Photographers who work on location, and small studios, need a folding light stand that one person can carry with the lamps, open in under a minute and set to any height. It goes up and down several times a day, indoors and on dry ground outdoors. People brush past it and cables tug at it. Everything that the camera may catch should be black, apart from the fitting that carries the lamp.

The lamp has a standard 5/8 inch socket with a thumb screw. If that screw works loose, the lamp must not lift off. Small accessories screw onto a 3/8-16 UNC thread instead. No section may come out of another in the user's hands.

The maker is a photographic hardware factory. It buys metal stock in catalogue sizes only, and its people assemble at benches with hand tools and small presses.

| Target or limit | Value |
|---|---|
| Height of the lamp's seat | any from 1.2 to 2.2 m |
| Packed length | 950 mm at most |
| Span on the floor | 1.25 m at most |
| Mass | 1.5 kg at most |
| Lamp | 3.5 kg, centre of mass up to 100 mm above its seat |
| Floor slope without tipping, lamp fully raised | 5 degrees |
| Height locks and end stops | hold 70 N along the stand; locks need 1 N m by hand at most |
| Lamp fitting | stud of 15.8 to 15.9 mm, 3/8-16 UNC tip |
| Factory cost | 16 US dollars at most |
| Volume | 10,000 a year |

The designer's answer:

## What the lamp asks of the stand

A 3.5 kg lamp weighs about 35 N. The locks must hold twice that, 70 N. With 13 N for the stand itself, the feet then carry 83 N, or 28 N each.

The slope sets the base. With the lamp at 2.45 m, lamp and stand have their common centre of mass about 2.1 m up. Three feet tip over the line between two of them, which lies half the foot radius from the axis. Five degrees, with some bending of the column, needs a foot circle of about 840 mm. I go to about 1,090 mm, because of the cables and passers-by.

## Three sections, neither two nor four

Packed to 950 mm, no tube can be much longer than 900 mm. Two such tubes with 50 mm of overlap, starting 180 mm above the floor, reach 1.93 m. Legs lengthened to the same limit add only about 0.1 m. Four sections would pack shorter than anyone asks, and add a collar, a knob and a set of guides to the cost.

So there are three tubes: 28.6, 25.4 and 22.2 mm in diameter, and 775, 795 and 780 mm long. The risers travel 730 and 729.5 mm.

The material is aluminium 6061-T6. Column and leg tubes together weigh 0.77 kg. In steel, even with 0.5 mm walls, they would weigh 1.2 kg and take the stand past 1.5 kg. Carbon fibre would suit the mass but not 16 dollars.

Slenderness matters more than stress. Taking the top tube's section (4,380 mm⁴) for the whole 1,985 mm above the hub, the column buckles at π²EI/4L² = 190 N, against a 35 N lamp.

## One hub opens three legs

Legs hinged at the column's foot alone would each need a latch and a stiff stop. With a stop 20 mm from the hinge, 0.1 mm of play becomes 2 mm at a foot 400 mm out. Instead, the legs hang from a hub that slides on the base tube, and flat braces tie them to a spider at the tube's end. One knob locks all three.

The braces are 300 mm between holes and meet the legs 400 mm along from the hub's pivots. Near level, they hold the legs 48 degrees from the column. Each pair then pulls with about 50 N, and the hub carries some 85 % of the load, or 70 N.

The leg is a 19.05 x 0.9 mm tube. It bends most at the brace pivot: 28 N x 216 mm = 6 N m, which gives 27 MPa, or 81 MPa if one foot took all 83 N; the alloy yields at about 240 MPa. The pivot hole lies on the neutral axis.

Raising the hub folds the legs along the column. Each leg's end comes to rest on the end of its lug, with the brace pivot still 9 mm outside dead centre. Pushing the hub down therefore opens the legs again.

A ring glued to the base tube stops the hub with the braces 5 degrees short of level. Without it the hub could go on until the legs stood 10 degrees from the column, and the raised stand would tip on a slope of under 2 degrees. The ring is 8 mm high, so 70 N on its 700 mm² of bond is 0.1 MPa.

## Gripping thin tube

A screw that presses straight on a riser is cheapest. To hold 70 N at a friction of 0.15 it must push with about 230 N on one spot of a 0.9 mm wall, and it would mark the tube at every setting. A slit band spreads the grip.

Each collar has two bands. The lower one is pinched for good onto the outer tube's mouth by an M4 screw. The upper one closes on the riser when the knob is turned. A 2 mm gap parts them for 140 degrees each way from the slit, so each closes by itself. The bore has 0.15 mm of play, so the 2 mm slit closes by about π x 0.15 = 0.5 mm at the bore before the band grips.

At 1 N m an M5 bolt pulls with about 1/(0.2 x 0.005) = 1,000 N. On two halves at 0.15 that holds 300 N, less what it takes to bend the band shut.

Packed, the collars stack with their knobs 30 mm apart in height. The wings are 35 mm across, so the two knobs face opposite ways.

## The rear leg shares its fork with the clamp

The hub is slit through its rear fork, and the knob's bolt passes over that leg's end. Drawing the slit together would also squeeze the leg. So the far cheek stands 1.5 mm further off and slides on a steel sleeve round the pivot screw. The screw holds the leg against the near cheek only, and pivot and clamp are set separately.

## Guides that are also end stops

Two nylon half shells, 0.55 mm thick, lie round each riser's lower end and run in the outer tube with 0.3 mm of play. Pegs hold them in the riser's holes, and the outer tube keeps the pegs in. At full height the shells meet the step in the collar, with 50 mm of riser still held. The two outer tubes have 0.9 mm walls to make room for the shells. The top tube has nothing running in it and gets 1.2 mm.

## The lamp's fitting

The spigot is turned from free-cutting brass. Its 15.85 mm stud has a 12 mm neck for the lamp's thumb screw, and the full diameter above the neck keeps a loose lamp on. A flange carries the weight into the tube's end. Retaining compound fills the shank's play, and two grooved pins take twist and pull.

## Making ten thousand a year

- **Tubes** have catalogue diameters. The outer tubes' walls are 0.9 mm, like the legs', because 0.85 mm, which would leave room for 0.6 mm shells, lies between common ones; the supplier is still to confirm them. They are sawn, drilled in jigs and anodised black. The stop ring is cut from 31.75 x 1.6 mm tube, bored to 28.7 mm and anodised too. The column's diameters are held within 0.05 mm.
- **Collars, hub and spider** are die cast in A380 and powder coated, with the bores machined and masked. Cutting them from bar would waste most of the metal and cost too much. Moulded nylon would relax under a pinch that has to stay tight. Casting asks for draft, and for forks and lugs that open along the pull.
- **Braces** are blanked from 2 mm 5052 strip, with 4.2 mm of metal on each side of the hole.
- **Knobs** are moulded in glass-filled nylon over bought M5 bolts. One shape serves all three places, with two bolt lengths.
- **Bushes, shells and feet** are moulded. Screws, nuts, washers, pins, the sleeve and the weight bag are bought.

## Order of assembly

The hub goes onto the base tube first, because spider and collar then close both ends. The stop ring follows from below, and a jig sets its height while the retaining compound cures. The spider is pressed on and secured by a radial screw. Each riser goes in with its shells, then its collar is slid over it, pinched and given its knob. The spigot follows the upper collar, which cannot pass the flange; its pin holes are reamed in place. Then come the legs, the braces and the hub's knob. The pivot lock nuts are set for a light drag.

## Check against the brief

- **Seat height:** met, from about 1.0 to 2.45 m without steps.
- **Packed length:** met, 860 mm.
- **Floor span:** met, under 1.12 m over the feet at the widest setting.
- **Mass:** to be confirmed, 1.34 kg as modelled and 1.44 kg with the empty weight bag. The riser plugs and the cable clip add to it, and must stay within the 0.06 kg left; they are still to be weighed.
- **Lamp of 3.5 kg:** met for the column and the legs, by the buckling and leg figures above. The locks also carry it, and they are to be tested.
- **Slope:** met with the hub pushed down to its stop ring, where the user must set it. 272 mm over 2,120 mm is 7 degrees, and bending of the column leaves about 6.
- **Locks and stops at 70 N:** to be tested. Holding 70 N takes 230 N of a bolt's 1,000 N, which leaves 770 N for closing the casting; the hub is stiffer, so more of its bolt's pull goes into closing it. That share is to be worked out for both.
- **Lamp fitting:** met for the 3/8-16 UNC tip. The stud is drawn at 15.85 mm, but still needs a tolerance of 0.05 mm either way on its drawing.
- **Cost:** not costed, and to be added up against the 16 dollars before release; the weight bag, riser plugs and cable clip count towards it. Drawn tube, blanked braces, one knob shape and only three sections serve it.
- **Volume:** casting, moulding and blanking suit 10,000 a year, about 200 a week; the bench time for assembly is still to be worked out.
- **Opening in under a minute, several times a day:** not shown. Half a turn frees each of the three knobs; opening is to be timed, and clamps and guides tested for wear.
- **Black:** missed by the spigot pins, whose zinc-plated ends show on the raised top riser. They must be blackened.

Some weak spots remain. By estimate, a hard twist of 2 N m on a knob brings the clamp castings to their yield point, and on a tube at its lower limit the band takes a slight set, so the castings' sections or slits must change until the estimate stays below yield, and first castings need a torque test. Nothing cushions a riser, so the user must hold the lamp before freeing a lock. A cushioned fall is missed: each riser must get a plug at its foot that closes its peg holes and seals against the tube round it, so that trapped air brakes its fall; the middle one must clear the spider screw's tip, just under it when packed. The bleed holes, with the spider's 4 mm vent narrowed to be one of them, are to be sized by test, for raising the risers as well. A steady push of about 5 N at the lamp's seat tips the fully raised stand with its lamp, and about 1.4 N tips it without one. The stand therefore comes with a black weight bag of 0.1 kg at most, carried empty and slung from the legs evenly round the column. Each kilogram in it adds 9.8 x 272/2,450 = 1.1 N. Dragging 10 m of cable at 0.1 kg a metre over the floor takes about 5 N at a friction of 0.5, as much as tips the stand. So the bag is made for 5 kg of sand or stones, with which the stand withstands about 10 N with its lamp and 7 N without. The legs take this weight, at 42 MPa by the brace pivots, and the hub's lock carries no more than before. A foot caught in the cable pulls harder, and can still bring the stand down. This stays open: a clip low on a leg, not yet in the model, must take the cable's pull near the floor, and a passer-by's push must be set against those 10 N. The nine pivot nuts need a second tool.

Open points:

- **Riser plugs, bleed holes, narrowed spider vent:** not yet in the model that follows and not yet costed. These hold up release, as a lamp could fall.
- **Outer tubes:** these hold it up too, until the supplier confirms the 0.9 mm wall.
- **Weight bag:** not in the model either and not yet costed. It holds up release too, until one is found that weighs 0.1 kg at most and carries 5 kg.
- **Clamp castings, cable clip, blackened spigot pins, stud tolerance:** these changes are not in the model either, and must be made before release.

design.py (build123d, millimetres) builds the pieces and their assembly, and ends with product, the parts list, where each made piece names the folder of its shop programs. Its other words: bodies: what moves as one, the first standing still; joins: how the copies of a body hold; joints: a tree, each at 0 in the pose drawn; after: joints that move first; holds_by: the pair that keeps a setting, or hand, or load; lifted: off the floor for this move; stops: copies that meet at the end of a range; loops: pins that close a linkage; order: each copy with the way it comes from, and how far; show: about six seconds of the product at work; comes_out: pulls right out; carries: the load of its use; yearly: how many are made in a year; spec: the ratings, loads, sizes and flows of such a product; tolerances: datums, sizes and fits that matter, by piece.

FILE: design.py
from math import acos, asin, cos, degrees, hypot, radians, sin, tan

from build123d import *


# Drawn tubes with inch diameters
BASE_D, MIDDLE_D, TOP_D, LEG_D = 28.6, 25.4, 22.2, 19.05
BASE_L, LEG_L = 775, 700
MIDDLE_L, TOP_L = 795, 780
OUTER_WALL, TOP_WALL, LEG_WALL = 0.9, 1.2, 0.9  # the outer tubes' wall leaves room for the guide shells
TUBE_LIMITS = [-0.05, 0.05]  # of the mean diameter of the column's tubes, bought for telescoping
SLIDE_PLAY, SOCKET_PLAY = 0.15, 0.1  # of a tube that slides in a casting, and of one that a collar is pinched on
VENT_D = 4  # lets the column's air through the spider

# Spigot: 5/8 inch lamp stud with a 3/8-16 UNC tip; heights from the underside of its flange
STUD_D, NECK_D, TIP_D, TIP_PITCH = 15.85, 12, 25.4 * 3 / 8, 25.4 / 16
FLANGE_H, NECK_FROM, NECK_TO, NECK_SLOPE, STUD_H, SPIGOT_H = 3, 6.5, 27.5, 2.5, 30.5, 38
EDGE, TIP_CHAMFER = 0.5, 1.1
FLANGE_D = 24  # its narrow ledge round the riser lands on the upper collar
RELIEF_D, RELIEF_W, SHANK_D, SHANK_L = 7.4, 2, 19.6, 25
PIN_D, PINS = 4, [(6.5, 90), (12, 0)]  # depth under the flange, direction
PIN_L, PIN_SUNK = 16, 0.3  # the pins lie under the riser's skin and pass into the collar

# Screws and nuts, by their thread
CLEARANCE, PIVOT_HOLE = {4: 4.5, 5: 5.5}, {4: 4.1, 5: 5.1}
FLATS, NUT_H, LOCK_NUT_H = {4: 7, 5: 8}, {4: 3.2, 5: 4.7}, {4: 5, 5: 6.2}
PINCH_HEAD_D, WASHER_T, NYLON_T = 7, 1, 0.5
PINCH_SCREW_L, SPIDER_SCREW_L, BRACE_SCREW_L, LEG_SCREW_L, REAR_SCREW_L = 12, 8, 30, 35, 40
POCKET_PLAY = 0.25  # of a nut or head in its pocket
KNOB_PITCH = 0.8
NUT_SUNK, NUT_CORNER = 4, 2.5  # a knob's nut is pressed in, and bites 0.2 into its pocket's round corners

# Die castings
BAND, SLIT, ROUND, BLEND, MOUTH = 4, 2, 1, 0.8, 0.3
DRAFT, CORE_DRAFT = 1.5, 3

# Collars; heights from the underside, the ears point along x and stand out from the tube that they grip
LOWER_COLLAR, UPPER_COLLAR = (BASE_D, MIDDLE_D, -1), (MIDDLE_D, TOP_D, 1)  # outer tube, riser, the knob's side
COLLAR_H, COLLAR_BAND, STEP_Z = 30, 5, 14.5
COLLAR_SHIFT = 1.5  # of the outside from the bore: the band is thickest behind the ears
CLAMP_Z, CLAMP_OUT, CLAMP_EAR_D, CLAMP_EAR_W = 21.5, 6, 13, 28
PINCH_Z, PINCH_OUT, PINCH_EAR_D, PINCH_EAR_W = 7.5, 7.5, 11, 15
PINCH_SEAT, EAR_TIP = 4, 1  # the pinch pockets' floors from the slit's middle; more wall at the nuts' corners
GAP_END, GAP_END_D = 140, 6  # the gap between the bands ends in round holes, this angle from the slit

# Hub; heights from its pivots, the slit fork points along x
PIVOT_R = 30
HUB_TOP, HUB_H, HUB_DRAFT, HUB_ROUND, WAIST_R = 17, 26, 1, 1.5, 30
FORK_W, FORK_END, FORK_ROUND, ROOF = 28, 39.5, 8, 2.5
FORK_CORE, FORK_BACK, FORK_DRAFT = 19.2, 17.8, 2.1  # the forks as cast, under their roofs
CHEEK_BACK, CHEEK_TOP, CHEEK_ROUND = 18.5, 8, 5.5  # how far their cheeks are milled parallel
CLAMP_ROOM = 1.5  # the slit fork's far cheek stands off its leg by more than the knob draws it in
HUB_CLAMP_X, HUB_CLAMP_Z, HUB_BOSS_D, HUB_BOSS_Y = 21.5, 10, 12, 20.5
RING_D, RING_H = 31.75, 8  # the stop ring under the hub

# Spider; heights from its pivots
SPIDER_TOP, SPIDER_H, LUG_END, LUG_EDGE, LUG_ROUND, LUG_ROOT, BOSS_D, BOSS_R = 11, 18.5, 37, 1.5, 6, 3, 9, 20.5
SPIDER_FLOOR, LUG_POCKET, LUG_POCKET_R = 1.5, (13, 12), 27
SPIDER_BORE = BASE_D - 0.1  # a press fit

# Legs, braces and feet
LEG_END, LEG_TO_BRACE = 7, 400
BRACE_L, BRACE_W, BRACE_T = 300, 12.5, 2
PIVOT_PLAY = 0.05  # on each side of a leg or lug, until the lock nut is set for a light drag
BUSH_D, BUSH_T, BUSH_L, BUSH_HOLE, BUSH_GRIP = 11, 1, 4, 7, 0.05
SLEEVE_D, SLEEVE_BORE, SLEEVE_L, SLEEVE_HOLE = 8, 5.2, 8, 8.1
FOOT_H, FOOT_ROUND = 5, 3
FOOT_SHANK, FOOT_WALL, FOOT_SOLE, FOOT_DRAFT = 16, 2.5, 3, 1
RIBS, RIB_PITCH, RIB_H, RIB_W, RIB_SQUEEZE = 3, 4, 0.7, 1.2, 0.3

# Wing knob; heights from the face that bears on the washer
KNOB_NECK_D, KNOB_NECK_H, KNOB_H = 10.5, 11, 19
WING_L, WING_TIP, WING_TIP_ARC, WING_CROWN, WING_ROUND = 35, 3.5, 130, 70, 1.8
WING_POCKET, WING_POCKET_X, WING_POCKET_H, KNOB_BOSS_R = (10.4, 12, 75), 9.3, 4.6, 6.3
COLLAR_BOLT_L, HUB_BOLT_L, BOLT_IN = 45, 60, 12.5

# Guide shells; heights from the riser's end
SHELL_L, SHELL_T, SHELL_GAP = 35, 0.55, 4
PEG_Z, PEG_D, PEG_BORE, PEG_H, PEG_HOLE = 15, 5.7, 4, 1.2, 6

MIDDLE_OUT, TOP_OUT, EARS_TOWARD = 48, 65, 220
BRACE_RISE = 5  # with the hub on its stop ring
LEGS = {"right": 0, "rear": 120, "front": 240}
WINGS = {"lower knob": 40, "upper knob": -55, "hub knob": -50}


def spread(rise):
    """A leg's angle from the column when its braces rise by this angle."""
    return degrees(asin(BRACE_L * cos(radians(rise)) / LEG_TO_BRACE))


def hub_over_spider(rise):
    return BRACE_L * sin(radians(rise)) + LEG_TO_BRACE * cos(radians(spread(rise)))


# What follows from these
LEAN = radians(spread(BRACE_RISE))
HUB_Z = (LEG_L - LEG_END + FOOT_H - FOOT_ROUND) * cos(LEAN) + (LEG_D / 2 - FOOT_ROUND) * sin(LEAN) + FOOT_ROUND
SPIDER_Z = HUB_Z - hub_over_spider(BRACE_RISE)
SOCKET = SPIDER_H - SPIDER_TOP - SPIDER_FLOOR
BASE_Z = SPIDER_Z - SOCKET
MIDDLE_STROKE = MIDDLE_L - SHELL_L - COLLAR_H
TOP_STROKE = TOP_L - SHELL_L - (COLLAR_H - STEP_Z)
MIDDLE_Z = BASE_Z + BASE_L - SHELL_L - MIDDLE_STROKE + MIDDLE_OUT
TOP_Z = MIDDLE_Z + MIDDLE_L - SHELL_L - TOP_STROKE + TOP_OUT
BRACE_Y = LEG_D / 2 + PIVOT_PLAY + NYLON_T
BUSH_Y = LEG_D / 2 + BUSH_T
FORK_GAP = 2 * (BUSH_Y + PIVOT_PLAY)
FORK_ROOMS = dict(zip(LEGS.values(), (CLAMP_ROOM, 0, 0)))
CHEEK_Y = FORK_W / 2 - (HUB_TOP - PIVOT_HOLE[5]) * tan(radians(HUB_DRAFT))
FOOT_SHANK_R = LEG_D / 2 - LEG_WALL + RIB_SQUEEZE - RIB_H

# Folded, each leg's end rests on the end of its lug, which keeps the brace's pivot 9 mm outside dead centre
REST_R = LUG_END - (BRACE_L + LEG_TO_BRACE + LEG_END - LEG_L) * tan(radians(DRAFT)) + LEG_D / 2
FOLDED_RISE = degrees(acos((REST_R - PIVOT_R) * LEG_TO_BRACE / (LEG_L - LEG_END) / BRACE_L))

# Cross holes in the tubes: diameter, height, direction, through one wall or two
BASE_HOLES = [(CLEARANCE[4], SOCKET, 180, 1)]
MIDDLE_HOLES = [(PEG_HOLE, PEG_Z, 90, 2)]
TOP_HOLES = MIDDLE_HOLES + [(PIN_D, TOP_L - depth, turn, 1) for depth, turn in PINS]
LEG_HOLES = [(BUSH_HOLE, LEG_END, 90, 2), (PIVOT_HOLE[4], LEG_END + LEG_TO_BRACE, 90, 2)]

UP = (Align.CENTER, Align.CENTER, Align.MIN)
DOWN = (Align.CENTER, Align.CENTER, Align.MAX)
OUTWARD = (Align.MIN, Align.CENTER, Align.CENTER)


def facing(x, y, z, side=1):
    """The place on the +y side (1) or the -y side (-1) of a piece, looking away from it."""
    return Plane((x, side * y, z), x_dir=(1, 0, 0), z_dir=(0, side, 0)).location


def across(z, turn):
    """The place on the axis at a height, looking outward in a direction."""
    return Pos(0, 0, z) * Rot(0, 0, turn) * Rot(0, 90, 0)


def walls(prism):
    return prism.faces().sort_by(Axis.Z)[1:-1]


def roots(piece):
    """The edges at which a boss grows out of a face."""
    return [edge for face in piece.faces() for edge in face.inner_wires().edges()]


def inside_edges(piece):
    return piece.edges().filter_by(lambda edge: edge.is_interior)


def by_radius(shapes):
    return shapes.sort_by(lambda shape: hypot(shape.center().X, shape.center().Y))


def tube(d, wall, length, holes):
    with BuildPart() as piece:
        with BuildSketch():
            Circle(d / 2)
            Circle(d / 2 - wall, mode=Mode.SUBTRACT)
        extrude(amount=length)
        for hole, z, turn, through in holes:
            with BuildSketch(across(z, turn)):
                Circle(hole / 2)
            extrude(amount=d, both=through == 2, mode=Mode.SUBTRACT)
    return piece.part


def make_base_tube():
    return tube(BASE_D, OUTER_WALL, BASE_L, BASE_HOLES)


def make_middle_riser():
    return tube(MIDDLE_D, OUTER_WALL, MIDDLE_L, MIDDLE_HOLES)


def make_top_riser():
    return tube(TOP_D, TOP_WALL, TOP_L, TOP_HOLES)


def make_leg():
    return tube(LEG_D, LEG_WALL, LEG_L, LEG_HOLES)


def make_stop_ring():
    """Glued to the base tube; the hub comes down on it when the braces are near level."""
    return make_ring(BASE_D + SOCKET_PLAY, RING_D, RING_H)


def make_brace():
    with BuildPart() as brace:
        with BuildSketch():
            SlotCenterToCenter(BRACE_L, BRACE_W)
            with GridLocations(BRACE_L, 0, 2, 1):
                Circle(PIVOT_HOLE[4] / 2, mode=Mode.SUBTRACT)
        extrude(amount=BRACE_T)
    return brace.part


def make_spigot():
    shank, flange, stud, neck, tip, relief = (d / 2 for d in (SHANK_D, FLANGE_D, STUD_D, NECK_D, TIP_D, RELIEF_D))
    with BuildPart() as spigot:
        with BuildSketch(Plane.XZ):
            Polygon((0, -SHANK_L), (shank - EDGE, -SHANK_L), (shank, EDGE - SHANK_L), (shank, 0),
                    (flange, 0), (flange, FLANGE_H - EDGE), (flange - EDGE, FLANGE_H), (stud, FLANGE_H),
                    (stud, NECK_FROM), (neck, NECK_FROM + NECK_SLOPE), (neck, NECK_TO - NECK_SLOPE), (stud, NECK_TO),
                    (stud, STUD_H - EDGE), (stud - EDGE, STUD_H),
                    (relief, STUD_H), (relief, STUD_H + RELIEF_W), (tip, STUD_H + RELIEF_W),
                    (tip, SPIGOT_H - TIP_CHAMFER), (tip - TIP_CHAMFER, SPIGOT_H), (0, SPIGOT_H), align=None)
        revolve(axis=Axis.Z)
        with Locations([across(-depth, turn) for depth, turn in PINS]):
            Hole(PIN_D / 2)
    return spigot.part


def ear(x, z, d, width):
    """The ear on a collar's -y side, drafted from the middle of the slit."""
    with BuildPart() as half:
        with BuildSketch():
            SlotCenterToCenter(x, d)
        extrude(amount=width / 2)
        draft(walls(half), Plane.XY, CORE_DRAFT)
        fillet(half.edges().group_by(Axis.Z)[-1], ROUND)
    return facing(x / 2, 0, z, -1) * half.part


def nut_pocket(d, corner=EDGE):
    """A hexagon pocket on z = 0 that keeps a nut from turning."""
    with BuildPart() as pocket:
        with BuildSketch() as hexagon:
            RegularPolygon((FLATS[d] + POCKET_PLAY) / 2, 6, major_radius=False)
            fillet(hexagon.vertices(), corner)
        extrude(amount=2 * d)
        draft(walls(pocket), Plane.XY, -CORE_DRAFT)
    return pocket.part


def round_pocket(d):
    """A drafted seat on z = 0 for a screw's head."""
    radius = (d + POCKET_PLAY) / 2
    with BuildPart() as pocket:
        Cone(radius, radius + d * tan(radians(CORE_DRAFT)), d, align=UP)
    return pocket.part


def collar_blank(tube_d, riser_d, knob_side):
    """A collar's outside, with the pockets for its screw's head and its two nuts."""
    clamp_x, pinch_x = riser_d / 2 + CLAMP_OUT, tube_d / 2 + PINCH_OUT
    with BuildPart() as blank:
        with Locations(Pos(COLLAR_SHIFT, 0) * Rot(0, 0, 180)):
            Cone(tube_d / 2 + COLLAR_BAND, riser_d / 2 + COLLAR_BAND, COLLAR_H, align=UP)
        add(ear(clamp_x + EAR_TIP, CLAMP_Z, CLAMP_EAR_D, CLAMP_EAR_W))
        add(ear(pinch_x + EAR_TIP, PINCH_Z, PINCH_EAR_D, PINCH_EAR_W))
        split(bisect_by=Plane.XZ)
        fillet(inside_edges(blank), BLEND)
        mirror(about=Plane.XZ)
        levels = blank.edges().group_by(Axis.Z)
        fillet(levels[0] + levels[-1], ROUND)
        add([facing(clamp_x, CLAMP_EAR_W / 2 - NUT_SUNK, CLAMP_Z, -knob_side) * nut_pocket(5, NUT_CORNER),
             facing(pinch_x, PINCH_SEAT, PINCH_Z, -1) * nut_pocket(4),
             facing(pinch_x, PINCH_SEAT, PINCH_Z) * round_pocket(PINCH_HEAD_D)], mode=Mode.SUBTRACT)
    return blank.part


def collar(tube_d, riser_d, knob_side):
    """The lower band pinches the outer tube's mouth; the knob draws the upper band onto the riser."""
    socket, bore = (tube_d + SOCKET_PLAY) / 2, (riser_d + SLIDE_PLAY) / 2
    with BuildPart() as piece:
        add(collar_blank(tube_d, riser_d, knob_side))
        with Locations((0, 0, COLLAR_H)):
            CounterSinkHole(bore, bore + MOUTH, counter_sink_angle=90)
        with Locations(Rot(180, 0, 0)):  # the step seats on the outer tube and stops the riser's shells
            CounterSinkHole(socket, socket + MOUTH, STEP_Z, 90)
        with Locations(facing(riser_d / 2 + CLAMP_OUT, 0, CLAMP_Z)):
            Hole(CLEARANCE[5] / 2)
        with Locations(facing(tube_d / 2 + PINCH_OUT, 0, PINCH_Z)):
            Hole(CLEARANCE[4] / 2)
        Box(2 * tube_d, SLIT, 3 * COLLAR_H, align=OUTWARD, mode=Mode.SUBTRACT)  # the slit between the ears
        with Locations(Pos(0, 0, STEP_Z - SLIT) * Rot(0, 0, -GAP_END)):  # the gap lets each band close by itself
            Cylinder(2 * tube_d, SLIT, 2 * GAP_END, align=None, mode=Mode.SUBTRACT)
        with Locations([across(STEP_Z - GAP_END_D / 2, turn) for turn in (GAP_END, -GAP_END)]):
            Cylinder(GAP_END_D / 2, tube_d, rotation=(0, 0, 180), align=UP, mode=Mode.SUBTRACT)
    return piece.part


def make_lower_collar():
    return collar(*LOWER_COLLAR)


def make_upper_collar():
    return collar(*UPPER_COLLAR)


def cored_pocket(length, width, angle):
    """A pocket under a roof at z = 0, open downward."""
    with BuildPart() as pocket:
        Box(length, width, HUB_H, align=DOWN)
        draft(walls(pocket), Plane.XY, angle)
        fillet(pocket.edges() - pocket.edges().group_by(Axis.Z)[0], ROUND)
    return pocket.part


def hub_blank():
    """The hub's outside, with its forks and the bosses for the knob's washer and nut."""
    top = Plane.XY.offset(HUB_TOP)
    with BuildPart() as blank:
        with BuildSketch(top) as star:
            for turn, room in FORK_ROOMS.items():
                with Locations(Rot(0, 0, turn) * Pos(FORK_END / 2, -room / 2)):
                    Rectangle(FORK_END, FORK_W + room)
            fillet(by_radius(star.vertices())[:3], WAIST_R)
        extrude(amount=-HUB_H)
        draft(walls(blank), top, -HUB_DRAFT)
        fillet(by_radius(blank.edges().group_by(Axis.Z)[0])[-3:], FORK_ROUND)
        levels = blank.edges().group_by(Axis.Z)
        fillet(levels[-1] + by_radius(levels[0])[:3], HUB_ROUND)
        with Locations([facing(HUB_CLAMP_X, 0, HUB_CLAMP_Z, side) for side in (1, -1)]):
            Cone(HUB_BOSS_D / 2 + HUB_BOSS_Y * tan(radians(FORK_DRAFT)), HUB_BOSS_D / 2, HUB_BOSS_Y, align=UP)
        fillet(blank.edges(Select.NEW), EDGE)
        add(facing(HUB_CLAMP_X, HUB_BOSS_Y - NUT_SUNK, HUB_CLAMP_Z, -1) * nut_pocket(5, NUT_CORNER), mode=Mode.SUBTRACT)
        for turn, room in FORK_ROOMS.items():
            with Locations(Rot(0, 0, turn) * Pos(FORK_END, -room / 2, HUB_TOP - ROOF)):
                add(cored_pocket(2 * (FORK_END - FORK_BACK), FORK_CORE + room, FORK_DRAFT), mode=Mode.SUBTRACT)
    return blank.part


def make_hub():
    """Slit through the rear fork; the knob's bolt passes over that leg's end and draws the hub onto the column.
    That leg's nut bears on a sleeve on which the far cheek slides, so pivot and clamp leave each other free."""
    bore = (BASE_D + SLIDE_PLAY) / 2
    with BuildPart() as hub:
        add(hub_blank())
        with Locations((0, 0, HUB_TOP), Pos(0, 0, HUB_TOP - HUB_H) * Rot(180, 0, 0)):
            CounterSinkHole(bore, bore + MOUTH, counter_sink_angle=90)
        with BuildSketch(Plane.XY.offset(CHEEK_TOP)):
            for turn, room in FORK_ROOMS.items():
                with Locations(Rot(0, 0, turn) * Pos(FORK_END, -room / 2)):
                    RectangleRounded(2 * (FORK_END - CHEEK_BACK), FORK_GAP + room, CHEEK_ROUND)
        extrude(amount=-HUB_H, mode=Mode.SUBTRACT)
        with Locations([Rot(0, 0, turn) * facing(PIVOT_R, 0, 0) for turn in LEGS.values()]):
            Cylinder(PIVOT_HOLE[5] / 2, FORK_W, mode=Mode.SUBTRACT)
        with Locations(facing(PIVOT_R, 0, 0, -1)):
            Cylinder(SLEEVE_HOLE / 2, FORK_W, align=UP, mode=Mode.SUBTRACT)
        with Locations(facing(HUB_CLAMP_X, 0, HUB_CLAMP_Z)):
            Hole(CLEARANCE[5] / 2)
        Box(2 * FORK_END, SLIT, 2 * HUB_H, align=OUTWARD, mode=Mode.SUBTRACT)  # the slit
    return hub.part


def lug_pockets():
    pocket = Pos(0, 0, SPIDER_TOP - ROOF) * cored_pocket(*LUG_POCKET, CORE_DRAFT)
    return PolarLocations(LUG_POCKET_R, len(LEGS)) * pocket


def spider_half(height, lug_round):
    """The spider's outside on one side of its pivots."""
    with BuildPart() as half:
        with BuildSketch() as star:
            Circle(BASE_D / 2 + BAND)
            with PolarLocations(LUG_END / 2, len(LEGS)):
                Rectangle(LUG_END, LEG_D)
            fillet(by_radius(star.vertices())[:6], LUG_ROOT)
        extrude(amount=height)
        draft(walls(half), Plane.XY, DRAFT)
        fillet(by_radius(half.edges().group_by(Axis.Z)[-1])[-3:], lug_round)
        fillet(by_radius(half.edges().group_by(Axis.Z)[-1])[:3], ROUND)
        with Locations(across(0, 180)):
            Cylinder(BOSS_D / 2, BOSS_R, align=UP)
        split(bisect_by=Plane.XY)
        fillet(inside_edges(half), BLEND)
    return half.part


def spider_blank():
    """The lugs are cored from below, and their ends stand square above the pivots as rests for the folded legs."""
    with BuildPart() as blank:
        add(spider_half(SPIDER_TOP, LUG_EDGE))
        add(spider_half(SPIDER_H - SPIDER_TOP, LUG_ROUND).mirror(Plane.XY))
        add(lug_pockets(), mode=Mode.SUBTRACT)
    return blank.part


def make_spider():
    """Pressed onto the base tube's end; its screw enters a hole in the tube and secures it."""
    bore = SPIDER_BORE / 2
    with BuildPart() as spider:
        add(spider_blank())
        Hole(VENT_D / 2)
        with Locations((0, 0, SPIDER_TOP)):
            CounterSinkHole(bore, bore + MOUTH, SPIDER_H - SPIDER_FLOOR, 90)
        with Locations([Rot(0, 0, turn) * facing(PIVOT_R, 0, 0) for turn in LEGS.values()]):
            Cylinder(PIVOT_HOLE[4] / 2, 2 * BRACE_Y, mode=Mode.SUBTRACT)
        with Locations(across(0, 180)):  # tapped M4
            Cylinder(4 / 2, BOSS_R, align=UP, mode=Mode.SUBTRACT)
    return spider.part


def make_leg_bush():
    """A saddle between a leg and its fork; its neck lines the leg's hole and keeps the thin wall off the screw."""
    with BuildPart() as bush:
        Cylinder(BUSH_D / 2, BUSH_L, align=DOWN)
        with Locations(facing(0, 0, -BUSH_Y)):
            Cylinder(LEG_D / 2, LEG_D, mode=Mode.SUBTRACT)
        Cylinder((BUSH_HOLE + BUSH_GRIP) / 2, BUSH_L, align=DOWN)
        chamfer(bush.edges().sort_by(Axis.Z)[0], MOUTH)
        Hole(PIVOT_HOLE[5] / 2)
    return bush.part

def foot_hollow():
    with BuildPart() as hollow:
        with BuildSketch(-Plane.XY.offset(FOOT_SHANK)):
            Circle(FOOT_SHANK_R - FOOT_WALL)
        extrude(amount=FOOT_SHANK + FOOT_H - FOOT_SOLE, taper=FOOT_DRAFT)
        fillet(hollow.edges().sort_by(Axis.Z)[0], BLEND)
    return hollow.part


def make_foot():
    """A cap flush with the leg; its soft ribs are drawn free, and are squeezed in the leg's bore."""
    with BuildPart() as foot:
        Cylinder(LEG_D / 2, FOOT_H, align=DOWN)
        fillet(foot.edges().sort_by(Axis.Z)[0], FOOT_ROUND)
        Cylinder(FOOT_SHANK_R, FOOT_SHANK, align=UP)
        with Locations([(0, 0, RIB_PITCH * (k + 1)) for k in range(RIBS)]):
            Cylinder(FOOT_SHANK_R + RIB_H, RIB_W, align=DOWN)
            Cone(FOOT_SHANK_R + RIB_H, FOOT_SHANK_R, RIB_W, align=UP)
        fillet(foot.edges().filter_by(GeomType.CIRCLE).group_by(SortBy.RADIUS)[-3], EDGE)
        add(foot_hollow(), mode=Mode.SUBTRACT)
    return foot.part


def guide_shell(riser_d):
    """Half of a riser's guide and upper stop. It runs in the outer tube, which keeps its peg in the riser's hole."""
    inside = riser_d / 2
    with BuildPart() as shell:
        with BuildSketch():
            Circle(inside + SHELL_T)
            Circle(inside, mode=Mode.SUBTRACT)
        extrude(amount=SHELL_L)
        split(bisect_by=Plane(facing(0, SHELL_GAP / 2, 0)))
        with Locations(facing(0, inside - PEG_H, PEG_Z)):
            Cylinder(PEG_D / 2, PEG_H + SHELL_T / 4, align=UP)
            Hole(PEG_BORE / 2)
    return shell.part


def make_middle_shell():
    return guide_shell(MIDDLE_D)


def make_top_shell():
    return guide_shell(TOP_D)

def wing_pockets():
    with BuildPart() as pocket:
        with BuildSketch() as outline:
            with Locations((WING_POCKET_X, 0)):
                Trapezoid(*WING_POCKET, rotation=-90)
            Circle(KNOB_BOSS_R, mode=Mode.SUBTRACT)
            fillet(outline.vertices().filter_by(lambda corner: abs(corner.Y) > EDGE), BLEND)
        extrude(amount=WING_POCKET_H)
        draft(walls(pocket), Plane.XY, DRAFT)
        fillet(pocket.edges().group_by(Axis.Z)[-1], EDGE)
    return PolarLocations(0, 2) * (Pos(0, 0, KNOB_NECK_H) * pocket.part)


def knob_blank():
    """The knob's outside: a crowned lens on a neck, with the wings cored from below."""
    underside = Plane.XY.offset(KNOB_NECK_H)
    with BuildPart() as blank:
        with BuildSketch(underside):
            with BuildLine():
                tip = CenterArc((WING_L / 2 - WING_TIP, 0), WING_TIP, -WING_TIP_ARC / 2, WING_TIP_ARC)
                flank = TangentArc(tip @ 1, (-(tip @ 1).X, (tip @ 1).Y), tangent=tip % 1)
                mirror(tip, about=Plane.YZ)
                mirror(flank, about=Plane.XZ)
            make_face()
        extrude(amount=KNOB_NECK_H)
        draft(walls(blank), underside, CORE_DRAFT)
        with Locations(facing(0, 0, KNOB_H - WING_CROWN)):
            Cylinder(WING_CROWN, WING_L, mode=Mode.INTERSECT)
        fillet(blank.faces().sort_by(Axis.Z)[-1].edges(), WING_ROUND)
        Cone(KNOB_NECK_D / 2, KNOB_NECK_D / 2 + KNOB_NECK_H * tan(radians(DRAFT)), KNOB_NECK_H, align=UP)
        fillet(roots(blank), EDGE)
        add(wing_pockets(), mode=Mode.SUBTRACT)
    return blank.part


def make_wing_knob():
    with BuildPart() as knob:
        add(knob_blank())
        add(Pos(0, 0, BOLT_IN) * make_knob_bolt(COLLAR_BOLT_L), mode=Mode.SUBTRACT)
    return knob.part


def make_knob_bolt(length):
    """ISO 4017 M5; its hexagon takes the knob's torque."""
    with BuildPart() as bolt:
        with BuildSketch():
            RegularPolygon(FLATS[5] / 2, 6, major_radius=False)
        extrude(amount=3.5)
        Cylinder(5 / 2, length, align=DOWN)
        chamfer(bolt.edges().sort_by(Axis.Z)[0], EDGE)
    return bolt.part


def make_pinch_screw():
    """ISO 4762 M4"""
    with BuildPart() as screw:
        Cylinder(PINCH_HEAD_D / 2, 4, align=UP)
        Cylinder(4 / 2, PINCH_SCREW_L, align=DOWN)
        rims = screw.edges().sort_by(Axis.Z)
        chamfer([rims[0], rims[-1]], 0.4)
        with BuildSketch(screw.faces().sort_by(Axis.Z)[-1]):
            RegularPolygon(3 / 2, 6, major_radius=False)
        extrude(amount=-2.2, mode=Mode.SUBTRACT)
    return screw.part


def make_button_screw(d, length):
    """ISO 7380"""
    head, height, rim, key = 0.95 * d, 0.55 * d, 0.08 * d, {4: 2.5, 5: 3}[d]
    with BuildPart() as screw:
        with BuildSketch(Plane.XZ):
            with BuildLine():
                outline = Polyline((0.4 * d, height), (0, height), (0, -length), (d / 2 - EDGE, -length),
                                   (d / 2, EDGE - length), (d / 2, 0), (head, 0), (head, rim))
                RadiusArc(outline @ 1, outline @ 0, -1.1 * d)
            make_face()
        revolve(axis=Axis.Z)
        with BuildSketch(Plane.XY.offset(height)):
            RegularPolygon(key / 2, 6, major_radius=False)
        extrude(amount=-0.6 * height, mode=Mode.SUBTRACT)
    return screw.part


def make_nut(d, locking=False):
    """ISO 4032, or with a nylon ring ISO 10511 (M4) and ISO 7040 (M5)"""
    with BuildPart() as nut:
        with BuildSketch():
            RegularPolygon(FLATS[d] / 2, 6, major_radius=False)
        extrude(amount=NUT_H[d])
        if locking:
            Cylinder(0.47 * FLATS[d], LOCK_NUT_H[d], align=UP)
            fillet(nut.edges().sort_by(Axis.Z)[-1], BLEND)
        Hole(d / 2)
    return nut.part


def make_ring(bore, d, height):
    """A washer or a sleeve."""
    with BuildPart() as ring:
        Cylinder(d / 2, height, align=UP)
        Hole(bore / 2)
    return ring.part


def make_pin():
    """ISO 8740; the ridges of its three grooves, 4.3 across, wedge in its hole"""
    with BuildPart() as pin:
        Cylinder(PIN_D / 2, PIN_L, align=DOWN)
        chamfer(pin.edges().filter_by(GeomType.CIRCLE), MOUTH)
    return pin.part


# Places
middle_at, top_at, lower_at = (Pos(0, 0, z) * Rot(0, 0, EARS_TOWARD) for z in (MIDDLE_Z, TOP_Z, BASE_Z + BASE_L - STEP_Z))
upper_at = middle_at * Pos(0, 0, MIDDLE_L - STEP_Z)
collars = [(lower_at, *LOWER_COLLAR), (upper_at, *UPPER_COLLAR)]
pinches = [at * Pos(tube_d / 2 + PINCH_OUT, 0, PINCH_Z) for at, tube_d, _, _ in collars]
hub_at = Pos(0, 0, HUB_Z) * Rot(0, 0, LEGS["rear"])
forks = {name: Rot(0, 0, turn) * Pos(PIVOT_R, 0, HUB_Z) for name, turn in LEGS.items()}
plain_forks = [forks["right"], forks["front"]]
lugs = {name: Rot(0, 0, turn) * Pos(PIVOT_R, 0, SPIDER_Z) * Rot(0, -BRACE_RISE, 0) for name, turn in LEGS.items()}
knees = {name: lug * Pos(BRACE_L, 0, 0) for name, lug in lugs.items()}
pivots = [ends[name] for name in LEGS for ends in (lugs, knees)]
legs_at = [fork * Rot(0, 180 - spread(BRACE_RISE), 0) * Pos(0, 0, -LEG_END) for fork in forks.values()]
knob_seats = [at * facing(d / 2 + CLAMP_OUT, CLAMP_EAR_W / 2, CLAMP_Z, side) for at, _, d, side in collars]
knob_seats += [hub_at * facing(HUB_CLAMP_X, HUB_BOSS_Y, HUB_CLAMP_Z)]
spans = (CLAMP_EAR_W, CLAMP_EAR_W, 2 * HUB_BOSS_Y)
nut_seats = [seat * Pos(0, 0, NUT_SUNK - span) * Rot(180, 0, 0) for seat, span in zip(knob_seats, spans)]
knobs_at = [seat * Pos(0, 0, WASHER_T) * Rot(0, 0, wing) for seat, wing in zip(knob_seats, WINGS.values())]

if __name__ == "__main__":
    leg, bush, foot, brace, knob, pin = make_leg(), make_leg_bush(), make_foot(), make_brace(), make_wing_knob(), make_pin()
    collar_bolt, clamp_nut = make_knob_bolt(COLLAR_BOLT_L), make_nut(5)
    pinch_screw, pinch_nut = make_pinch_screw(), make_nut(4)
    leg_screw, leg_nut = make_button_screw(5, LEG_SCREW_L), make_nut(5, locking=True)
    brace_screw, brace_nut = make_button_screw(4, BRACE_SCREW_L), make_nut(4, locking=True)
    clamp_washer, brace_washer = make_ring(5.3, 10, WASHER_T), make_ring(4.3, 8, NYLON_T)
    middle_shell, top_shell = make_middle_shell(), make_top_shell()
    assembly = Compound(children=[
        Pos(0, 0, BASE_Z) * make_base_tube(),  # Base tube-1
        Pos(0, 0, HUB_Z + HUB_TOP - HUB_H - RING_H) * make_stop_ring(),  # Stop ring-1
        Pos(0, 0, SPIDER_Z) * make_spider(),  # Spider-1
        across(SPIDER_Z, 180) * Pos(0, 0, BOSS_R) * make_button_screw(4, SPIDER_SCREW_L),  # Spider screw-1
        lower_at * make_lower_collar(),  # Lower collar-1
        middle_at * make_middle_riser(),  # Middle riser-1
        *[middle_at * Rot(0, 0, turn) * middle_shell for turn in (0, 180)],  # Middle shell
        upper_at * make_upper_collar(),  # Upper collar-1
        top_at * make_top_riser(),  # Top riser-1
        *[top_at * Rot(0, 0, turn) * top_shell for turn in (0, 180)],  # Top shell
        top_at * Pos(0, 0, TOP_L) * make_spigot(),  # Spigot-1
        *[top_at * across(TOP_L - depth, turn) * Pos(0, 0, TOP_D / 2 - PIN_SUNK) * pin for depth, turn in PINS],  # Spigot pin
        *[at * facing(0, PINCH_SEAT, 0) * pinch_screw for at in pinches],  # Pinch screw
        *[at * facing(0, PINCH_SEAT, 0, -1) * pinch_nut for at in pinches],  # Pinch nut
        *[at * knob for at in knobs_at],  # Wing knob
        *[at * Pos(0, 0, BOLT_IN) * collar_bolt for at in knobs_at[:2]],  # Collar bolt
        knobs_at[2] * Pos(0, 0, BOLT_IN) * make_knob_bolt(HUB_BOLT_L),  # Hub bolt-1
        *[at * clamp_washer for at in knob_seats],  # Clamp washer
        *[at * clamp_nut for at in nut_seats],  # Clamp nut
        hub_at * make_hub(),  # Hub-1
        *[at * leg for at in legs_at],  # Leg
        *[at * facing(0, BUSH_Y, LEG_END, side) * bush for at in legs_at for side in (1, -1)],  # Leg bush
        *[at * Pos(0, 0, LEG_L) * Rot(180, 0, 0) * foot for at in legs_at],  # Foot
        *[at * facing(0, CHEEK_Y, 0, -1) * leg_screw for at in plain_forks],  # Leg screw
        *[at * facing(0, CHEEK_Y, 0) * leg_nut for at in plain_forks],  # Leg nut
        forks["rear"] * facing(0, CHEEK_Y, 0) * make_button_screw(5, REAR_SCREW_L),  # Rear leg screw-1
        forks["rear"] * facing(0, BUSH_Y, 0, -1) * make_ring(SLEEVE_BORE, SLEEVE_D, SLEEVE_L),  # Pivot sleeve-1
        forks["rear"] * facing(0, BUSH_Y + SLEEVE_L, 0, -1) * leg_nut,  # Leg nut-3
        *[at * facing(BRACE_L / 2, BRACE_Y, 0, side) * brace for at in lugs.values() for side in (1, -1)],  # Brace
        *[at * facing(0, BRACE_Y - NYLON_T, 0, s) * brace_washer for at in pivots for s in (1, -1)],  # Brace washer
        *[at * facing(0, BRACE_Y + BRACE_T, 0, -1) * brace_screw for at in pivots],  # Brace screw
        *[at * facing(0, BRACE_Y + BRACE_T, 0) * brace_nut for at in pivots],  # Brace nut
    ])

Z = Vector(0, 0, 1)
LOOSE = 180  # half a turn of a knob frees its clamp
MIDDLE_RANGE, TOP_RANGE = [-MIDDLE_OUT, MIDDLE_STROKE - MIDDLE_OUT], [-TOP_OUT, TOP_STROKE - TOP_OUT]
HUB_RANGE = [0, hub_over_spider(FOLDED_RISE) - hub_over_spider(BRACE_RISE)]
LEG_RANGE = [0, spread(BRACE_RISE) - spread(FOLDED_RISE)]
BRACE_RANGE = [BRACE_RISE - FOLDED_RISE, 0]


def copies(name, k, count):
    """Set k of a piece's copies, with this many to a set."""
    return [f"{name}-{(k - 1) * count + n + 1}" for n in range(count)]


def hinge(name, on, at, swing):
    return {"name": name, "type": "hinge", "on": on, "moves": name, "at": at.position, "axis": at.y_axis.direction,
            "range": swing, "after": {"hub knob": LOOSE}, "lifted": True}


def put(names, way, travel):
    return {"put": names if isinstance(names, list) else [names], "from": way, "travel": travel}


def group(name, first, *steps):
    return {"group": name, "steps": [{"put": [first]}, *steps]}


def knob_steps(k, bolt):
    out = knob_seats[k - 1].z_axis.direction
    return [put(f"Clamp nut-{k}", -out, 12), put(f"Clamp washer-{k}", out, 20),
            group(f"knob {k}", bolt, put(f"Wing knob-{k}", out, 25)),  # the knob is moulded round its bolt
            put(f"@knob {k}", out, 50)]


def riser_steps(k, name, clamp):
    side = pinches[k - 1].y_axis.direction
    return [group(f"riser {k}", f"{name} riser-1", put(f"{name} shell-1", side, 20), put(f"{name} shell-2", -side, 20)),
            put(f"@riser {k}", Z, MIDDLE_L), put(clamp, Z, 110),
            put(f"Pinch nut-{k}", -side, 15), put(f"Pinch screw-{k}", side, 20), *knob_steps(k, f"Collar bolt-{k}")]


def leg_steps(k, head_side, screw, *on_its_tip):
    down, side, bushes = legs_at[k - 1].z_axis.direction, legs_at[k - 1].y_axis.direction, copies("Leg bush", k, 2)
    return [group(f"leg {k}", f"Leg-{k}", put(f"Foot-{k}", down, 20), put(bushes[0], side, 5), put(bushes[1], -side, 5)),
            put(f"@leg {k}", down, 35), put(screw, head_side * side, 45),
            *[put(copy, -head_side * side, 20) for copy in on_its_tip]]


def brace_steps(k, name):
    side, washers, braces = lugs[name].y_axis.direction, copies("Brace washer", k, 4), copies("Brace", k, 2)
    return [put(washers[1::2], -side, 5), put(braces[1], -side, 5), put(copies("Brace screw", k, 2), -side, 35),
            put(washers[::2], side, 12), put(braces[0], side, 12), put(copies("Brace nut", k, 2), side, 12)]


ANODISED, COATED, MOULDED, BLACKENED = "#2e2e33 anodised", "#3e3e45 paint", "#36363c plastic", "blackened steel"
product = {
    "name": "light stand",
    "yearly": 10000,
    "pieces": {
        "Base tube": {"folder": "base_tube", "material": "aluminium 6061-T6", "finish": ANODISED},
        "Middle riser": {"folder": "middle_riser", "material": "aluminium 6061-T6", "finish": ANODISED},
        "Top riser": {"folder": "top_riser", "material": "aluminium 6061-T6", "finish": ANODISED},
        "Leg": {"folder": "leg", "material": "aluminium 6061-T6", "finish": ANODISED},
        "Stop ring": {"folder": "stop_ring", "material": "aluminium 6061-T6", "finish": ANODISED},
        "Brace": {"folder": "brace", "material": "aluminium 5052-H32", "finish": ANODISED},
        "Spigot": {"folder": "spigot", "material": "brass C360", "finish": "brass"},
        "Lower collar": {"folder": "lower_collar", "material": "aluminium A380", "finish": COATED},
        "Upper collar": {"folder": "upper_collar", "material": "aluminium A380", "finish": COATED},
        "Hub": {"folder": "hub", "material": "aluminium A380", "finish": COATED},
        "Spider": {"folder": "spider", "material": "aluminium A380", "finish": COATED},
        "Wing knob": {"folder": "wing_knob", "material": "PA6-GF30", "finish": MOULDED},
        "Foot": {"folder": "foot", "material": "TPE", "finish": MOULDED},
        "Leg bush": {"folder": "leg_bush", "material": "PA6", "finish": MOULDED},
        "Middle shell": {"folder": "middle_shell", "material": "PA6", "finish": "white plastic"},
        "Top shell": {"folder": "top_shell", "material": "PA6", "finish": "white plastic"},
        "Spigot pin": {"bought": f"grooved pin ISO 8740, {PIN_D} x {PIN_L}", "material": "steel",
                       "finish": "#70727f paint"},  # dark zinc plating
        "Collar bolt": {"bought": f"ISO4017 M5x{COLLAR_BOLT_L}", "finish": BLACKENED},
        "Hub bolt": {"bought": f"ISO4017 M5x{HUB_BOLT_L}", "finish": BLACKENED},
        "Clamp washer": {"bought": "ISO7089 M5", "finish": BLACKENED},
        "Clamp nut": {"bought": "ISO4032 M5", "finish": BLACKENED},
        "Pinch screw": {"bought": f"ISO4762 M4x{PINCH_SCREW_L}", "finish": BLACKENED},  # tightened to 0.5 N m
        "Pinch nut": {"bought": "ISO4032 M4", "finish": BLACKENED},
        "Spider screw": {"bought": f"ISO7380 M4x{SPIDER_SCREW_L}", "finish": BLACKENED},  # set with thread lock
        "Leg screw": {"bought": f"ISO7380 M5x{LEG_SCREW_L}", "finish": BLACKENED},
        "Rear leg screw": {"bought": f"ISO7380 M5x{REAR_SCREW_L}", "finish": BLACKENED},
        "Pivot sleeve": {"bought": f"round spacer {SLEEVE_BORE} x {SLEEVE_D} x {SLEEVE_L}", "material": "steel",
                         "finish": BLACKENED},
        "Leg nut": {"bought": "ISO7040 M5", "finish": BLACKENED},
        "Brace screw": {"bought": f"ISO7380 M4x{BRACE_SCREW_L}", "finish": BLACKENED},
        "Brace nut": {"bought": "ISO10511 M4", "finish": BLACKENED},
        "Brace washer": {"bought": f"nylon washer DIN 433, 4.3 x 8 x {NYLON_T}", "material": "PA6", "finish": MOULDED},
    },
    "bodies": {
        "column": ["Base tube-1", "Spider-1", "Spider screw-1", "Lower collar-1", "Pinch screw-1", "Pinch nut-1",
                   "Clamp nut-1", "Clamp washer-1", "Stop ring-1"],
        "middle riser": ["Middle riser-1", "Middle shell-1", "Middle shell-2", "Upper collar-1", "Pinch screw-2",
                         "Pinch nut-2", "Clamp nut-2", "Clamp washer-2"],
        "top riser": ["Top riser-1", "Top shell-1", "Top shell-2", "Spigot-1", "Spigot pin-1", "Spigot pin-2"],
        "hub": ["Hub-1", "Clamp nut-3", "Clamp washer-3", "Leg screw-1", "Leg screw-2", "Rear leg screw-1",
                "Pivot sleeve-1", *copies("Leg nut", 1, 3)],
        "lower knob": ["Wing knob-1", "Collar bolt-1"],
        "upper knob": ["Wing knob-2", "Collar bolt-2"],
        "hub knob": ["Wing knob-3", "Hub bolt-1"],
        **{f"{name} leg": [f"Leg-{k}", f"Foot-{k}", *copies("Leg bush", k, 2)] for k, name in enumerate(LEGS, 1)},
        **{f"{name} braces": copies("Brace", k, 2) + copies("Brace screw", k, 2) + copies("Brace nut", k, 2)
           + copies("Brace washer", k, 4) for k, name in enumerate(LEGS, 1)},
    },
    "joins": [
        ["Lower collar-1", "Base tube-1", "clamp"], ["Upper collar-1", "Middle riser-1", "clamp"],
        ["Wing knob-1", "Collar bolt-1", "overmould"], ["Wing knob-2", "Collar bolt-2", "overmould"],
        ["Wing knob-3", "Hub bolt-1", "overmould"],
        ["Clamp nut-1", "Lower collar-1", "press"], ["Clamp nut-2", "Upper collar-1", "press"],
        ["Clamp nut-3", "Hub-1", "press"], ["Spider-1", "Base tube-1", "press"],
        ["Stop ring-1", "Base tube-1", "glue"],
        ["Spigot-1", "Top riser-1", "glue"],  # retaining compound fills the play; the pins take twist and pull
        ["Spigot pin-1", "Spigot-1", "press"], ["Spigot pin-2", "Spigot-1", "press"],
        *[[copy, f"Leg-{k}", "press"] for k in (1, 2, 3) for copy in (f"Foot-{k}", *copies("Leg bush", k, 2))],
    ],
    "joints": [
        {"name": "middle riser", "type": "turn-slide", "on": "column", "moves": "middle riser", "at": lower_at.position,
         "axis": Z, "range": MIDDLE_RANGE, "after": {"lower knob": LOOSE}, "holds_by": ["Lower collar-1", "Middle riser-1"]},
        {"name": "top riser", "type": "turn-slide", "on": "middle riser", "moves": "top riser", "at": upper_at.position,
         "axis": Z, "range": TOP_RANGE, "after": {"upper knob": LOOSE}, "holds_by": ["Upper collar-1", "Top riser-1"]},
        {"name": "fold", "type": "slide", "on": "column", "moves": "hub", "at": [0, 0, HUB_Z], "axis": Z,
         "range": HUB_RANGE, "after": {"hub knob": LOOSE}, "holds_by": ["Hub-1", "Base tube-1"], "lifted": True},
        # Bands are drawn unbent: past 0 a knob goes on for up to a turn and draws its slit half shut
        *[{"name": name, "type": "screw", "on": on, "moves": name, "at": seat.position, "axis": seat.z_axis.direction,
           "pitch": KNOB_PITCH, "range": [0, 12 * 360], "comes_out": True}
          for name, on, seat in zip(WINGS, ("column", "middle riser", "hub"), knob_seats)],
        *[hinge(f"{name} leg", "hub", at, LEG_RANGE) for name, at in forks.items()],
        *[hinge(f"{name} braces", "column", at, BRACE_RANGE) for name, at in lugs.items()],
    ],
    "loops": [{"between": [f"{name} leg", f"{name} braces"], "at": at.position, "axis": at.y_axis.direction}
              for name, at in knees.items()],
    "stops": [
        {"joint": "middle riser.slide", "at": MIDDLE_RANGE[0], "between": ["Upper collar-1", "Lower collar-1"]},
        {"joint": "middle riser.slide", "at": MIDDLE_RANGE[1], "between": ["Middle shell-1", "Lower collar-1"]},
        {"joint": "top riser.slide", "at": TOP_RANGE[0], "between": ["Spigot-1", "Upper collar-1"]},
        {"joint": "top riser.slide", "at": TOP_RANGE[1], "between": ["Top shell-1", "Upper collar-1"]},
        {"joint": "fold", "at": HUB_RANGE[0], "between": ["Hub-1", "Stop ring-1"]},
        {"joint": "fold", "at": HUB_RANGE[1], "between": ["Leg-1", "Spider-1"]},
    ],
    "order": [
        {"put": ["Base tube-1"]}, put("Hub-1", -Z, 330), put("Stop ring-1", -Z, 310),
        put("Spider-1", -Z, 20), put("Spider screw-1", [-1, 0, 0], 12),
        *riser_steps(1, "Middle", "Lower collar-1"), *riser_steps(2, "Top", "Upper collar-1"),
        put("Spigot-1", Z, 25),
        put("Spigot pin-1", top_at.y_axis.direction, 20), put("Spigot pin-2", top_at.x_axis.direction, 20),
        *leg_steps(1, -1, "Leg screw-1", "Leg nut-1"), *leg_steps(2, 1, "Rear leg screw-1", "Pivot sleeve-1", "Leg nut-3"),
        *leg_steps(3, -1, "Leg screw-2", "Leg nut-2"),
        *[step for k, name in enumerate(LEGS, 1) for step in brace_steps(k, name)],
        *knob_steps(3, "Hub bolt-1"),
    ],
    "show": [
        {"move": {"upper knob": LOOSE}, "seconds": 0.3},
        {"move": {"top riser.slide": TOP_RANGE[1]}, "seconds": 1},
        {"move": {"upper knob": 0, "lower knob": LOOSE}, "seconds": 0.3},
        {"move": {"middle riser.slide": MIDDLE_RANGE[1]}, "seconds": 1},
        {"move": {"lower knob": 0}, "seconds": 0.3},
        {"move": {"upper knob": LOOSE, "lower knob": LOOSE}, "seconds": 0.3},
        {"move": {"top riser.slide": TOP_RANGE[0], "middle riser.slide": MIDDLE_RANGE[0]}, "seconds": 1.2},
        {"move": {"upper knob": 0, "lower knob": 0, "hub knob": LOOSE}, "seconds": 0.3},
        {"move": {"fold": HUB_RANGE[1]}, "seconds": 1.6},
        {"move": {"hub knob": 0}, "seconds": 0.3},
    ],

    "tolerances": {
        **{name: {"features": [{"at": [0, d / 2, BASE_L / 2], "size": TUBE_LIMITS}]}
           for name, d in (("Base tube", BASE_D), ("Middle riser", MIDDLE_D), ("Top riser", TOP_D))},
        "Spider": {"features": [{"at": [0, SPIDER_BORE / 2, 0], "size": "H8"}]},
        "together": [["Top riser", "Spigot"]],  # the pins' holes are reamed with the spigot in its riser
    },
    "carries": [{"on": ["Spigot-1"], "newtons": 40}],
    "spec": {"grams": 1340, "mates": [["Spigot-1", "3/8-16"]],
             "loads": [{"on": "Spigot-1", "newtons": 80, "way": -Z},
                       *[{"joint": name, "newton_metres": 2} for name in WINGS]]},
}
